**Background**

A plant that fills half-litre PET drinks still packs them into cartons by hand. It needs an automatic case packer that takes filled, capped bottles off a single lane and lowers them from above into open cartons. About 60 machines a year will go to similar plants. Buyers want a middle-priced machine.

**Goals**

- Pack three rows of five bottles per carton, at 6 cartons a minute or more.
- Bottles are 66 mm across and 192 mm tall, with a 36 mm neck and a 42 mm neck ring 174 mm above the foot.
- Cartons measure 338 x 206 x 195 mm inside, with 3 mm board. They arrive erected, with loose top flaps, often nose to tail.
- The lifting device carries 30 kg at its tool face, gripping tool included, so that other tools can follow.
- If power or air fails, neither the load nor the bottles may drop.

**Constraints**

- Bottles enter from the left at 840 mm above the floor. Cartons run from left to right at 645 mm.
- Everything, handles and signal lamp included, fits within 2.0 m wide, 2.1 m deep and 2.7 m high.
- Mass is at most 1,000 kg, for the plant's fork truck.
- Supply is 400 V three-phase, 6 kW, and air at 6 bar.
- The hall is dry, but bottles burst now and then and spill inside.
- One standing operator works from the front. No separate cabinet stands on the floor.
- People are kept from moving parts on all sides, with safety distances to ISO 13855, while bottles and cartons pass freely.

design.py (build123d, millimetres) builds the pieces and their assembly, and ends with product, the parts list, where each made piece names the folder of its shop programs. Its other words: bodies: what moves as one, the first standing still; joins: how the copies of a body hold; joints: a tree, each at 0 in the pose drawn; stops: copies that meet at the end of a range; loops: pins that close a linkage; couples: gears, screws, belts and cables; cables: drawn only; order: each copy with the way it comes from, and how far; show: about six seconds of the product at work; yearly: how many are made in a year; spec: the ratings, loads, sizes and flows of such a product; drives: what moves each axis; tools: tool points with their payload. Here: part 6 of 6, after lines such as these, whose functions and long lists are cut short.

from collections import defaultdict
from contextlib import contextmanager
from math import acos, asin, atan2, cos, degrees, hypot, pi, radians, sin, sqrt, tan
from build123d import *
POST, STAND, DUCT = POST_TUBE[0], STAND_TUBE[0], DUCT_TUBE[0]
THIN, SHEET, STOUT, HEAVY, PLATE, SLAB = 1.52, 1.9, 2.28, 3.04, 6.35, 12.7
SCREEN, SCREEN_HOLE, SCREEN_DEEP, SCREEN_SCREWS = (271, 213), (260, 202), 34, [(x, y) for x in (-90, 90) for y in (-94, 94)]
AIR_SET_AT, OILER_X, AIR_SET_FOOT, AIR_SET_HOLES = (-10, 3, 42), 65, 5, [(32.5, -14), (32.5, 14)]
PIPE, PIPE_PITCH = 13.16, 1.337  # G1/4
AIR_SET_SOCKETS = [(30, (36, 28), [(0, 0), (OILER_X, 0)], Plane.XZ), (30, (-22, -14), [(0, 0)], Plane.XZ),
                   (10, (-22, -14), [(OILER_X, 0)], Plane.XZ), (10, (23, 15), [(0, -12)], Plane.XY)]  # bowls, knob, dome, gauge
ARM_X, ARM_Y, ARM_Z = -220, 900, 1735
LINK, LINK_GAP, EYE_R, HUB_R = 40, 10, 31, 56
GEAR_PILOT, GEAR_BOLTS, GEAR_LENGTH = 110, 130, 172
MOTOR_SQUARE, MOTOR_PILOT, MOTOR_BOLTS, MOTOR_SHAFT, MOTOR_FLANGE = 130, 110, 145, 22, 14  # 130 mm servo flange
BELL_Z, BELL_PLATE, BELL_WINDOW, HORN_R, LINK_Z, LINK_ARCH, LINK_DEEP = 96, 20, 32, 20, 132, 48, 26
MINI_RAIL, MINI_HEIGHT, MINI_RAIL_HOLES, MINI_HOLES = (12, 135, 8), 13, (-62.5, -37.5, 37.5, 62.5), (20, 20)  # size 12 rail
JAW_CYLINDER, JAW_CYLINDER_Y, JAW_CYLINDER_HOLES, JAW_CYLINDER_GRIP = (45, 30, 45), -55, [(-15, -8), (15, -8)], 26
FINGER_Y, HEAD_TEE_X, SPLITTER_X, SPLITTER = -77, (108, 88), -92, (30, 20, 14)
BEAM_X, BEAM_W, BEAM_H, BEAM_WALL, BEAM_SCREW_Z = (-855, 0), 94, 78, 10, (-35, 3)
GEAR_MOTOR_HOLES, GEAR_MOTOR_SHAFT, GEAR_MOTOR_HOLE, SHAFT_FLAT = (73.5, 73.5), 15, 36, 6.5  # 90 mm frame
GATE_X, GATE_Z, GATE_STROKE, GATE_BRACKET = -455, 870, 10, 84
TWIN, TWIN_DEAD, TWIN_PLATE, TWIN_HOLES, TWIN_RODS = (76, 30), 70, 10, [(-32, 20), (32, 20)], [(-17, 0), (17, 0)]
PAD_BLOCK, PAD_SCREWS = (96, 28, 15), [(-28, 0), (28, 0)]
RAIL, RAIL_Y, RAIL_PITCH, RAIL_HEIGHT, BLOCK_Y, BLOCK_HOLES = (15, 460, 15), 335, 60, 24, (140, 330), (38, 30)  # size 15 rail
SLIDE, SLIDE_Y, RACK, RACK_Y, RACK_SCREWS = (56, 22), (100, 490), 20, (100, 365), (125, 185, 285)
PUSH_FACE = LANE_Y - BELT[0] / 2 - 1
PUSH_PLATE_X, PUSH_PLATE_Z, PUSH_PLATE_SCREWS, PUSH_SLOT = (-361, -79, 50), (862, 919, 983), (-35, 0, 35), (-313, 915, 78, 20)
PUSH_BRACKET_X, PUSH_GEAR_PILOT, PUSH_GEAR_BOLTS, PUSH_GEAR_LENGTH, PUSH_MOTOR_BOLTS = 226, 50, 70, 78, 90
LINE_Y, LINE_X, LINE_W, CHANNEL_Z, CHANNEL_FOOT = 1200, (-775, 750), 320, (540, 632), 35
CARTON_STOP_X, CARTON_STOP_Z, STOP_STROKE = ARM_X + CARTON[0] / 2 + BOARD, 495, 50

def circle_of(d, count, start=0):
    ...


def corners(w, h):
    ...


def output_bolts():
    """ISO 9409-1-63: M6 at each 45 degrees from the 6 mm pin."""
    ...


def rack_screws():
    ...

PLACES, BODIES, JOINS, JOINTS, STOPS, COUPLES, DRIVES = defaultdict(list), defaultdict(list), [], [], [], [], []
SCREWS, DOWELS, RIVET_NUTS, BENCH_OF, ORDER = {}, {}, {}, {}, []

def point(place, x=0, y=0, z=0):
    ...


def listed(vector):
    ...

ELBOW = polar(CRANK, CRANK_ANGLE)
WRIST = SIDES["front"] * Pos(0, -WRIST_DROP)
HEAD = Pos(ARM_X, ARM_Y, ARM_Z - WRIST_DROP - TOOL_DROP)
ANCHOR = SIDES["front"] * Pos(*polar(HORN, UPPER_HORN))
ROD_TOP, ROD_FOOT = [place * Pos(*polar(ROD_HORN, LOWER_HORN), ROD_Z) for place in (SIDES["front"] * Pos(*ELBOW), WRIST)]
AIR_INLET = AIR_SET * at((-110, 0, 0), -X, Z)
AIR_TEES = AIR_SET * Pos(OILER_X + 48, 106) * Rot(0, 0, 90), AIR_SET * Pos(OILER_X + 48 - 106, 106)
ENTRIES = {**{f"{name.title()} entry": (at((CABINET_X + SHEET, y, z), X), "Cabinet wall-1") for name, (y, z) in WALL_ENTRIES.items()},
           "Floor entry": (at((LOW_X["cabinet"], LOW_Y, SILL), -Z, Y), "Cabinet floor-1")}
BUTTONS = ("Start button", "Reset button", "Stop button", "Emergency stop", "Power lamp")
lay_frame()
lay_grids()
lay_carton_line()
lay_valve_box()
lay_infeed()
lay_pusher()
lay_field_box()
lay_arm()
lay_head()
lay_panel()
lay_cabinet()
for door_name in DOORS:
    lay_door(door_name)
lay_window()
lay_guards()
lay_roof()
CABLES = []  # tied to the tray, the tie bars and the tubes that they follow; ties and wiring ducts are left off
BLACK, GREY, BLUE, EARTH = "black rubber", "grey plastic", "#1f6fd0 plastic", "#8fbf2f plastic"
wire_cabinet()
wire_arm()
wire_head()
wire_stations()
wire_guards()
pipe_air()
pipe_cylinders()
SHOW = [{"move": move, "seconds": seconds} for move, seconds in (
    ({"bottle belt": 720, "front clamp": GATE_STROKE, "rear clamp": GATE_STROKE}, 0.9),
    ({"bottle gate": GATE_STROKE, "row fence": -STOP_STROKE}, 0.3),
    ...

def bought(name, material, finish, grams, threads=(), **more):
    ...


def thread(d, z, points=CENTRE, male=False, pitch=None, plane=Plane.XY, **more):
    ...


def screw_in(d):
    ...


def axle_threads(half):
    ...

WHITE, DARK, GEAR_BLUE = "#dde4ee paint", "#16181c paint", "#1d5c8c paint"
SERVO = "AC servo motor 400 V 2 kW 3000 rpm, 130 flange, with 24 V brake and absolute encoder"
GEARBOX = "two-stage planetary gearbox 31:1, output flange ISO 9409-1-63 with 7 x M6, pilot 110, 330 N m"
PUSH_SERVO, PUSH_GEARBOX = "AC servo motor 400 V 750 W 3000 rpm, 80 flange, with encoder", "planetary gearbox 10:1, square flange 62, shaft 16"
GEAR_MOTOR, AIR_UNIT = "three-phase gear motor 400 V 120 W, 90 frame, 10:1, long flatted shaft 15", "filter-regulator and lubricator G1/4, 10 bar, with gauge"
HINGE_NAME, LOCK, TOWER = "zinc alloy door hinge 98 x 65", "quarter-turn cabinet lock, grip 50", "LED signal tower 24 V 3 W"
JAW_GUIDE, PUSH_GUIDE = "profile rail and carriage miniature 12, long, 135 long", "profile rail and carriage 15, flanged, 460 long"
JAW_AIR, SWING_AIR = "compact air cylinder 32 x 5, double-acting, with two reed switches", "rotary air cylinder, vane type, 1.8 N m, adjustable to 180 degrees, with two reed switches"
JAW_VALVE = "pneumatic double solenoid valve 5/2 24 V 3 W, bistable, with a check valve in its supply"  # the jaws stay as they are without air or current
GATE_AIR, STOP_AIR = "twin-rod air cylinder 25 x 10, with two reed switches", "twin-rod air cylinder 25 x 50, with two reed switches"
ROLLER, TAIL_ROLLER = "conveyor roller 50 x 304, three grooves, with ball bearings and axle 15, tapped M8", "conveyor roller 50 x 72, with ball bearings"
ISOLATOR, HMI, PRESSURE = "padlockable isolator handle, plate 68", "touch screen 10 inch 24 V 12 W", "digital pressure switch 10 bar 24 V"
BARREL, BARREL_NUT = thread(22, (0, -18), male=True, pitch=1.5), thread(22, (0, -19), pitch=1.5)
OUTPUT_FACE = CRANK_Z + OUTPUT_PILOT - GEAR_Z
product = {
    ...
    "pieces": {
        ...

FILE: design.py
        "Lock spindle": bought(LOCK, "zinc", "chrome", 60, thread(6, (-STAND - 0.2, 14 - STAND))),
        "Lock tongue": bought("cabinet lock tongue 45", "steel", "zinc steel", 30),
        "Lock nut": bought("panel nut M22 x 1.5", "steel", "zinc steel", 10, thread(22, (0, 5), pitch=1.5)),
        "Cable grommet": bought("oblong rubber grommet for a 120 x 30 slot", "rubber EPDM", "black rubber", 24, flexible=True),
        **{piece: bought("membrane cable entry plate IP54 for a 120 x 30 slot", "rubber EPDM", "black rubber", 32, flexible=True) for piece in ENTRIES},
        "Door seal": bought("self-adhesive EPDM foam tape 14 x 6", "foam", "black rubber", 60),
        "Panel seal": bought("self-adhesive EPDM foam tape 8 x 3", "foam", "grey rubber", 15),
        "Panel shim": bought("slotted shim pack 20 x 20 for M5, 2 thick", "stainless steel", "stainless steel", 5),
        "Window shim": bought("slotted shim pack 20 x 20 for M5, 4 thick", "stainless steel", "stainless steel", 11),
        "Main grommet": bought("rubber grommet for a 19 mm hole, 19 x 12, 2 mm panel", "rubber EPDM", "grey rubber", 2, flexible=True),
        "Branch grommet": bought("rubber grommet for a 19 mm hole, 19 x 6, 2 mm panel", "rubber EPDM", "grey rubber", 2, flexible=True),
        "Round grommet": bought("rubber grommet for a 19 mm hole, 19 x 14, 2 mm panel", "rubber EPDM", "grey rubber", 2, flexible=True),
        "Lintel grommet": bought("rubber grommet for a 19 mm hole, 19 x 14, 4 mm panel", "rubber EPDM", "grey rubber", 2, flexible=True),
        "Supply gland": bought("cable gland M25 x 1.5", "PA6", "grey plastic", 20, thread(25, (0, -10), male=True, pitch=1.5)),
        "Gland nut": bought("gland lock nut M25 x 1.5", "PA6", "grey plastic", 3, thread(25, (0, 5), pitch=1.5)),
        "Beacon base": bought(TOWER, "ABS", "white plastic", 200, thread(38, (160, 152), male=True, pitch=1.5)),
        "Beacon lens": bought("clear screw-on dome 42 x 178 for a signal tower", "PC", "clear", 60, thread(38, (152, 162), pitch=1.5)),
        "Vent": bought("louvred filter grille 148, cut-out 125", "ABS", "#e6ebf0 plastic", 130, thread(4, (-16, -5), corners(105, 105))),
        "Cabinet fan": bought("fan 120 x 25, 24 V 4 W", "PBT-GF30", "black plastic", 160),
        "Touch screen": bought(HMI, "PC-ABS V0", "black plastic", 900, thread(4, (-SCREEN_DEEP, 10 - SCREEN_DEEP), SCREEN_SCREWS)),
        "Screen glass": bought(HMI, "PC", "#2e3c52 plastic", 100),
        "Screen clamp": bought("clamping frame for a 10 inch touch screen", "PA6", "black plastic", 220),
        **{piece: bought(f"{name}, 22 mm, 24 V", "PA6", finish, 20, BARREL) for piece, name, finish in zip(
            BUTTONS, ("green push button", "yellow push button", "red push button", "emergency stop head 40, twist release", "white pilot lamp"),
            ("#168a62 plastic", "#e3cf6a plastic", "#96304a plastic", "#c0222e plastic", "white plastic"))},
        "Contact block": bought("contact and lamp block, two poles 24 V, with ring nut", "PA6 V0", "grey plastic", 35, BARREL_NUT),
        "Isolator plate": bought(ISOLATOR, "PA6", "#f2c666 plastic", 45, BARREL),
        "Isolator knob": bought(ISOLATOR, "PA6", "#b3121f plastic", 35),
        "Isolator block": bought("load break switch 400 V 32 A, 3-pole", "PA6 V0", "grey plastic", 200, BARREL_NUT),
        "Arm servo drive": bought("servo drive 400 V 2 kW, 20 A peak, with safe torque off and a separately fed brake output", "PC-ABS V0", "#30343a plastic", 2700),
        "Pusher servo drive": bought("servo drive 400 V 750 W, 9 A peak, with safe torque off", "PC-ABS V0", "#30343a plastic", 1900),
        "Inverter": bought("frequency inverter 400 V 400 W", "PC-ABS V0", "#4a4f57 plastic", 1100),
        "Braking resistor": bought("braking resistor 80 ohm, with thermostat and thermal fuse", "aluminium", "aluminium", 600),
        "DIN rail": bought("top hat rail 35 x 7.5", "steel", "zinc steel", 240),
        "PLC": bought("motion PLC 24 V, fieldbus master, 24 in, 16 out", "PC-ABS V0", "#30343a plastic", 650),
        "Safety relay": bought("configurable safety relay 24 V, 20 safe inputs, 4 safe outputs of 2 A with delay", "PA6 V0", "#e8c21a plastic", 300),
        "Power supply": bought("rail power supply 400 V to 24 V 10 A", "aluminium", "aluminium", 900),
        "Contactor": bought("contactor 400 V 25 A, coil 24 V", "PA6 V0", "grey plastic", 480),
        "Main breaker": bought("circuit breaker 400 V C20, 3-pole", "PA6 V0", "white plastic", 340),
        "Branch breaker": bought("circuit breaker 400 V C6, 3-pole", "PA6 V0", "white plastic", 340),
        "Terminal row": bought("terminal block row, 40 x 6 mm2, with fuse terminals of 6 A and 2 A", "PA6 V0", "grey plastic", 700),
        "Earth bar": bought("earth terminal bar", "brass", "brass", 140),
        "Photo eye": bought("photoelectric sensor 24 V, diffuse", "ABS", "black plastic", 20),
        "Muting eye": bought("photoelectric sensor 24 V, background suppression, range 10 to 50", "ABS", "black plastic", 20),
        "Sensor splitter": bought("two-way splitter for sensor leads, keyed M8 sockets", "PA6", "black plastic", 15),
        "Air set body": bought(AIR_UNIT, "aluminium", "aluminium", 480, [t for ends in ((-24, -12), (OILER_X + 24, OILER_X + 12)) for t in thread(PIPE, ends, pitch=PIPE_PITCH, plane=Plane.YZ)]
                               + [t for d, ends, points, plane in AIR_SET_SOCKETS for t in thread(d, ends, points, pitch=1.5, plane=plane)]),
        "Air set face": bought(AIR_UNIT, "ABS", "#123f9c plastic", 4),
        "Regulator knob": bought(AIR_UNIT, "acetal", "black plastic", 60, screw_in(30)),
        "Air bowl": bought(AIR_UNIT, "aluminium", "#c4c8ce paint", 70, screw_in(30) + thread(10, (92, 84))),
        "Air set cap": bought(AIR_UNIT, "acetal", "black plastic", 5, screw_in(10)),
        "Air gauge": bought(AIR_UNIT, "ABS", "white plastic", 40, screw_in(10)),
        "Slide valve": bought("hand slide valve 3/2, G1/4", "aluminium", "#1668b8 paint", 70, thread(PIPE, (0, -9), male=True, pitch=PIPE_PITCH) + thread(PIPE, (62, 50), pitch=PIPE_PITCH)),
        "Air elbow": bought("push-in elbow G1/4 for 12 mm tube", "PBT-GF30", "white plastic", 30, thread(PIPE, (-24, -33), male=True, pitch=PIPE_PITCH)),
        "Air tee": bought("push-in tee for 12 mm tube", "PBT-GF30", "white plastic", 22),
        "Air reducer": bought("plug-in reducer 12 to 6", "PBT-GF30", "white plastic", 3),
        "Air tube": bought("polyurethane air tube 12 x 8", "TPU", BLUE, 7),
        "Pressure switch": bought(PRESSURE, "PBT-GF30", "white plastic", 80),
        "Pressure display": bought(PRESSURE, "PC", "black plastic", 1),
        "Valve terminal": bought("valve terminal, nine double solenoid valves 5/2, 24 V 1 W, with throttles, silencers, fieldbus node and 24 inputs", "aluminium", "aluminium", 2400),
        "Dump valve": bought("pneumatic soft-start and exhaust solenoid valve 3/2 24 V 3 W, normally closed, monitored, with silencer", "aluminium", "aluminium", 420),
        "Gripper valve": bought(JAW_VALVE, "aluminium", "aluminium", 380),
        "Gripper valve coil": bought(JAW_VALVE, "PA6", "black plastic", 70),
        "Gate regulator": bought("in-line air regulator for 6 mm tube", "aluminium", "aluminium", 180, thread(10, (24, 16))),
        "Gate regulator knob": bought("in-line air regulator for 6 mm tube", "acetal", "black plastic", 20, screw_in(10)),
        "Gate cylinder": bought(GATE_AIR, "aluminium", "aluminium", 400),
        "Gate rods": bought(GATE_AIR, "steel", "chrome", 180, thread(5, (TWIN_DEAD + GATE_STROKE + TWIN_PLATE, TWIN_DEAD + GATE_STROKE + 1), PAD_SCREWS)),
        "Stop cylinder": bought(STOP_AIR, "aluminium", "aluminium", 540),
        "Stop rods": bought(STOP_AIR, "steel", "chrome", 250, thread(5, (TWIN_DEAD + STOP_STROKE + TWIN_PLATE, TWIN_DEAD + STOP_STROKE + 1), PAD_SCREWS)),
        "Jaw cylinder": bought(JAW_AIR, "aluminium", "aluminium", 65),
        "Jaw piston": bought(JAW_AIR, "stainless steel", "chrome", 25, thread(5, (JAW_CYLINDER_Y - FINGER_Y, JAW_CYLINDER_Y - FINGER_Y - 11), [(0, JAW_CYLINDER[2] / 2)], plane=Plane.XZ)),
        "Head tee": bought("push-in branch tee 6 to 4, stud M5", "brass", "chrome", 20, thread(5, (0, -8), male=True)),
        "Swing cylinder": bought(SWING_AIR, "aluminium", "aluminium", 230),
        "Swing shaft": bought(SWING_AIR, "steel", "chrome", 60),
        "Hose clamp": bought("cable clip for a 40 mm tube", "PA6", "black plastic", 12),
        "Cable saddle": bought("screw-on cable saddle for three leads", "PA6", "black plastic", 5),
        "Gearbox case": bought(GEARBOX, "steel", GEAR_BLUE, 8200, thread(6, (0, -13), circle_of(GEAR_BOLTS, 8, 22.5)) + thread(8, (-GEAR_LENGTH, 20 - GEAR_LENGTH), circle_of(MOTOR_BOLTS, 4, 45))),
        "Gearbox output": bought(GEARBOX, "steel", "ground steel", 5200, thread(6, (OUTPUT_FACE, OUTPUT_FACE - 13), output_bolts())),
        "Gearbox plug": bought("blanking plug for a 20 mm hole", "LDPE", "black plastic", 2),
        "Gearbox sun": bought(GEARBOX, "steel", "ground steel", 600),
        "Arm motor case": bought(SERVO, "aluminium", DARK, 2700),
        "Arm motor stator": bought(SERVO, "steel", "copper", 3300),
        "Arm motor rotor": bought(SERVO, "steel", "ground steel", 2000),
        "Motor front bearing": bought(SERVO, "bearing steel", "chrome", 130),
        "Motor rear bearing": bought(SERVO, "bearing steel", "chrome", 105),
        "Arm motor brake": bought(SERVO, "steel", "zinc steel", 1150),
        "Arm motor encoder": bought(SERVO, "PC", "grey plastic", 110),
        "Crank buffer": bought("stop buffer 46 x 55, 8 mm of polyurethane 90 Shore A on a steel sleeve", "steel", "black plastic", 230),
        "Slide buffer": bought("stop buffer 26 x 18, 6 mm of polyurethane 90 Shore A on a steel sleeve", "steel", "black plastic", 15),
        "Jaw rail": bought(JAW_GUIDE, "bearing steel", "ground steel", 88),
        "Jaw block": bought(JAW_GUIDE, "bearing steel", "ground steel", 54, thread(3, (MINI_HEIGHT, MINI_HEIGHT - 3.5), corners(*MINI_HOLES))),
        "Pusher rail": bought(PUSH_GUIDE, "bearing steel", "ground steel", 580),

        "Pusher block": bought(PUSH_GUIDE, "bearing steel", "ground steel", 200, thread(5, (RAIL_HEIGHT, 4.3), corners(*BLOCK_HOLES))),
        "Rack": bought("steel rack, module 2, 20 x 20 x 265", "steel C45", "blackened steel", 740, thread(6, (0, 11), rack_screws())),
        "Pinion": bought("hardened spur gear, module 2, 24 teeth, bore 16 with keyway", "steel C45", "blackened steel", 310, thread(5, (-17, -8), [(0, RACK / 2 + 6)], plane=Plane.XZ)),
        "Pusher gearbox": bought(PUSH_GEARBOX, "aluminium", "#1b2c4a paint", 1100,
                                 thread(5, (0, -12), circle_of(PUSH_GEAR_BOLTS, 4, 45)) + thread(5, (-PUSH_GEAR_LENGTH, 15 - PUSH_GEAR_LENGTH), circle_of(PUSH_MOTOR_BOLTS, 4, 45))),
        "Pusher output": bought(PUSH_GEARBOX, "steel", "ground steel", 360),
        "Pusher sun": bought(PUSH_GEARBOX, "steel", "ground steel", 60),
        "Pusher motor": bought(PUSH_SERVO, "aluminium", DARK, 1900),
        "Pusher rotor": bought(PUSH_SERVO, "steel", "ground steel", 650),
        "Gear motor": bought(GEAR_MOTOR, "aluminium", "grey paint", 4200, thread(6, (0, -18), corners(*GEAR_MOTOR_HOLES))),
        "Gear motor shaft": bought(GEAR_MOTOR, "steel", "ground steel", 450),
        "Timing pulley": bought("timing pulley HTD 5M, 24 teeth, 15 mm belt, bore 15", "aluminium", "aluminium", 55, thread(5, (7.5, 13.5), [(0, 4)], plane=Plane.YZ)),
        "Cord pulley": bought("round belt pulley 50, bore 15", "aluminium", "aluminium", 60, thread(5, (7.5, 13.5), [(0, 4)], plane=Plane.YZ)),
        "Bottle belt": bought("polyurethane conveyor belt 70 x 2, spliced endless", "TPU", "#3f78c4 plastic", 330),
        "Timing belt": bought("timing belt round-tooth 5 mm, 15 wide, endless, 375 long", "rubber", "black rubber", 19),
        "Roller belt": bought("round drive belt 5 mm, endless, 315 long", "TPU", "grey plastic", 8),
        "Line belt": bought("round drive belt 5 mm, endless, 390 long", "TPU", "grey plastic", 9),
        "Carton roller": bought(ROLLER, "steel", "zinc steel", 700),
        "Carton roller axle": bought(ROLLER, "steel", "zinc steel", 430, axle_threads(LINE_W / 2 - HEAVY)),
        "Tail drum": bought(TAIL_ROLLER, "steel", "zinc steel", 300),
        "Tail axle": bought(TAIL_ROLLER, "steel", "zinc steel", 120, axle_threads(BEAM_W / 2)),
    },
    "bodies": BODIES,
    "joins": JOINS,
    "joints": JOINTS,
    "stops": STOPS,
    "loops": [{"between": ["rear forearm", "wrist"], "at": listed(point(WRIST, z=-(LINK + LINK_GAP) / 2)), "axis": [1, 0, 0]},
              {"between": ["upper link", "bell crank"], "at": listed(point(ANCHOR, *ELBOW, LINK_Z + LINK / 2)), "axis": [1, 0, 0]},
              {"between": ["levelling rod", "wrist"], "at": listed(ROD_FOOT.position), "axis": [1, 0, 0]}],
    "couples": COUPLES,
    "drives": DRIVES,
    "tools": [{"on": "Tool plate-1", "at": listed(HEAD.position), "payload_kg": 30}],
    # Rails: 400 V three-phase, 20 A, from the gland through isolator and breaker (5 x 4 mm2); two contactors in series feed the drives by the terminal row, the inverters through 6 A fuses.
    #        24 V, 10 A, from the power supply behind its own breaker, in branches fused at 2 A: PLC, safety relay, screen, buttons, beacon, fan, sensors, valves and brakes.
    #        Earth: gland to earth bar, with a lead each to the frame, the control panel and the cabinet door; motors by their cables.
    #        Air, 6 bar: slide valve, filter-regulator and lubricator, then gripper valve, pressure switch and, through the dump valve, the valve terminal.
    # Shoulder motors (20 A peak) and their brakes: arm servo drives, 12 mm cables (4 x 2.5 + 2 x 0.75 mm2) by the roof tray; encoders: 8 mm cables beside them.
    # Pusher motor (9 A peak) and encoder: third servo drive, 9 and 7 mm cables by the middle grommet. Gear motors (0.4 A): inverters, 8 mm cables under the floor.
    # Infeed, row and carton eyes: fused sensor board in the field box, then one multicore to the PLC. Pressure switch and buttons: PLC inputs. Gripper valve and beacon: PLC outputs. Fan: terminal row.
    # Reed switches at both ends of every air axis: jaws by the splitter on the head to PLC inputs; flaps, gate, fence, stop and clamps, and the two queue eyes, by 4 mm leads to the
    #        valve terminal's inputs, and by its 8 mm fieldbus cable to the PLC. No step of the cycle starts before the one before it has reported its end.
    # Safety relay, two inputs each: emergency stop, the chain of five door switches, three light grids. Each grid has its own two muting eyes; muting time is not counted while a lane is held.
    #        Its outputs: the dump valve at once; then, after the drives' quick stop of 0.1 s, safe torque off of all three servo drives and the brakes' 24 V (5 mm leads), and both contactors.
    # Fieldbus and 24 V for the drives' logic: PLC, inverters, servo drives, drawn as one cable
    "cables": CABLES,
    "order": ORDER,
    "show": SHOW,
    "spec": {"grams": 830000, "volts": 400, "watts": 6000,
             "loads": [{"on": "Tool plate-1", "newtons": 300, "way": [0, 0, -1]}, {"on": "Pusher plate-1", "newtons": 900, "way": [0, -1, 0], "at": [ARM_X, PUSH_FACE, PUSH_PLATE_Z[1]]}],
             "flows": [{"of": "air", "bar": 6, "in": listed(point(AIR_INLET, 18)), "out": listed(point(AIR_TEES[1], -18)), "bore": 6}]},
}
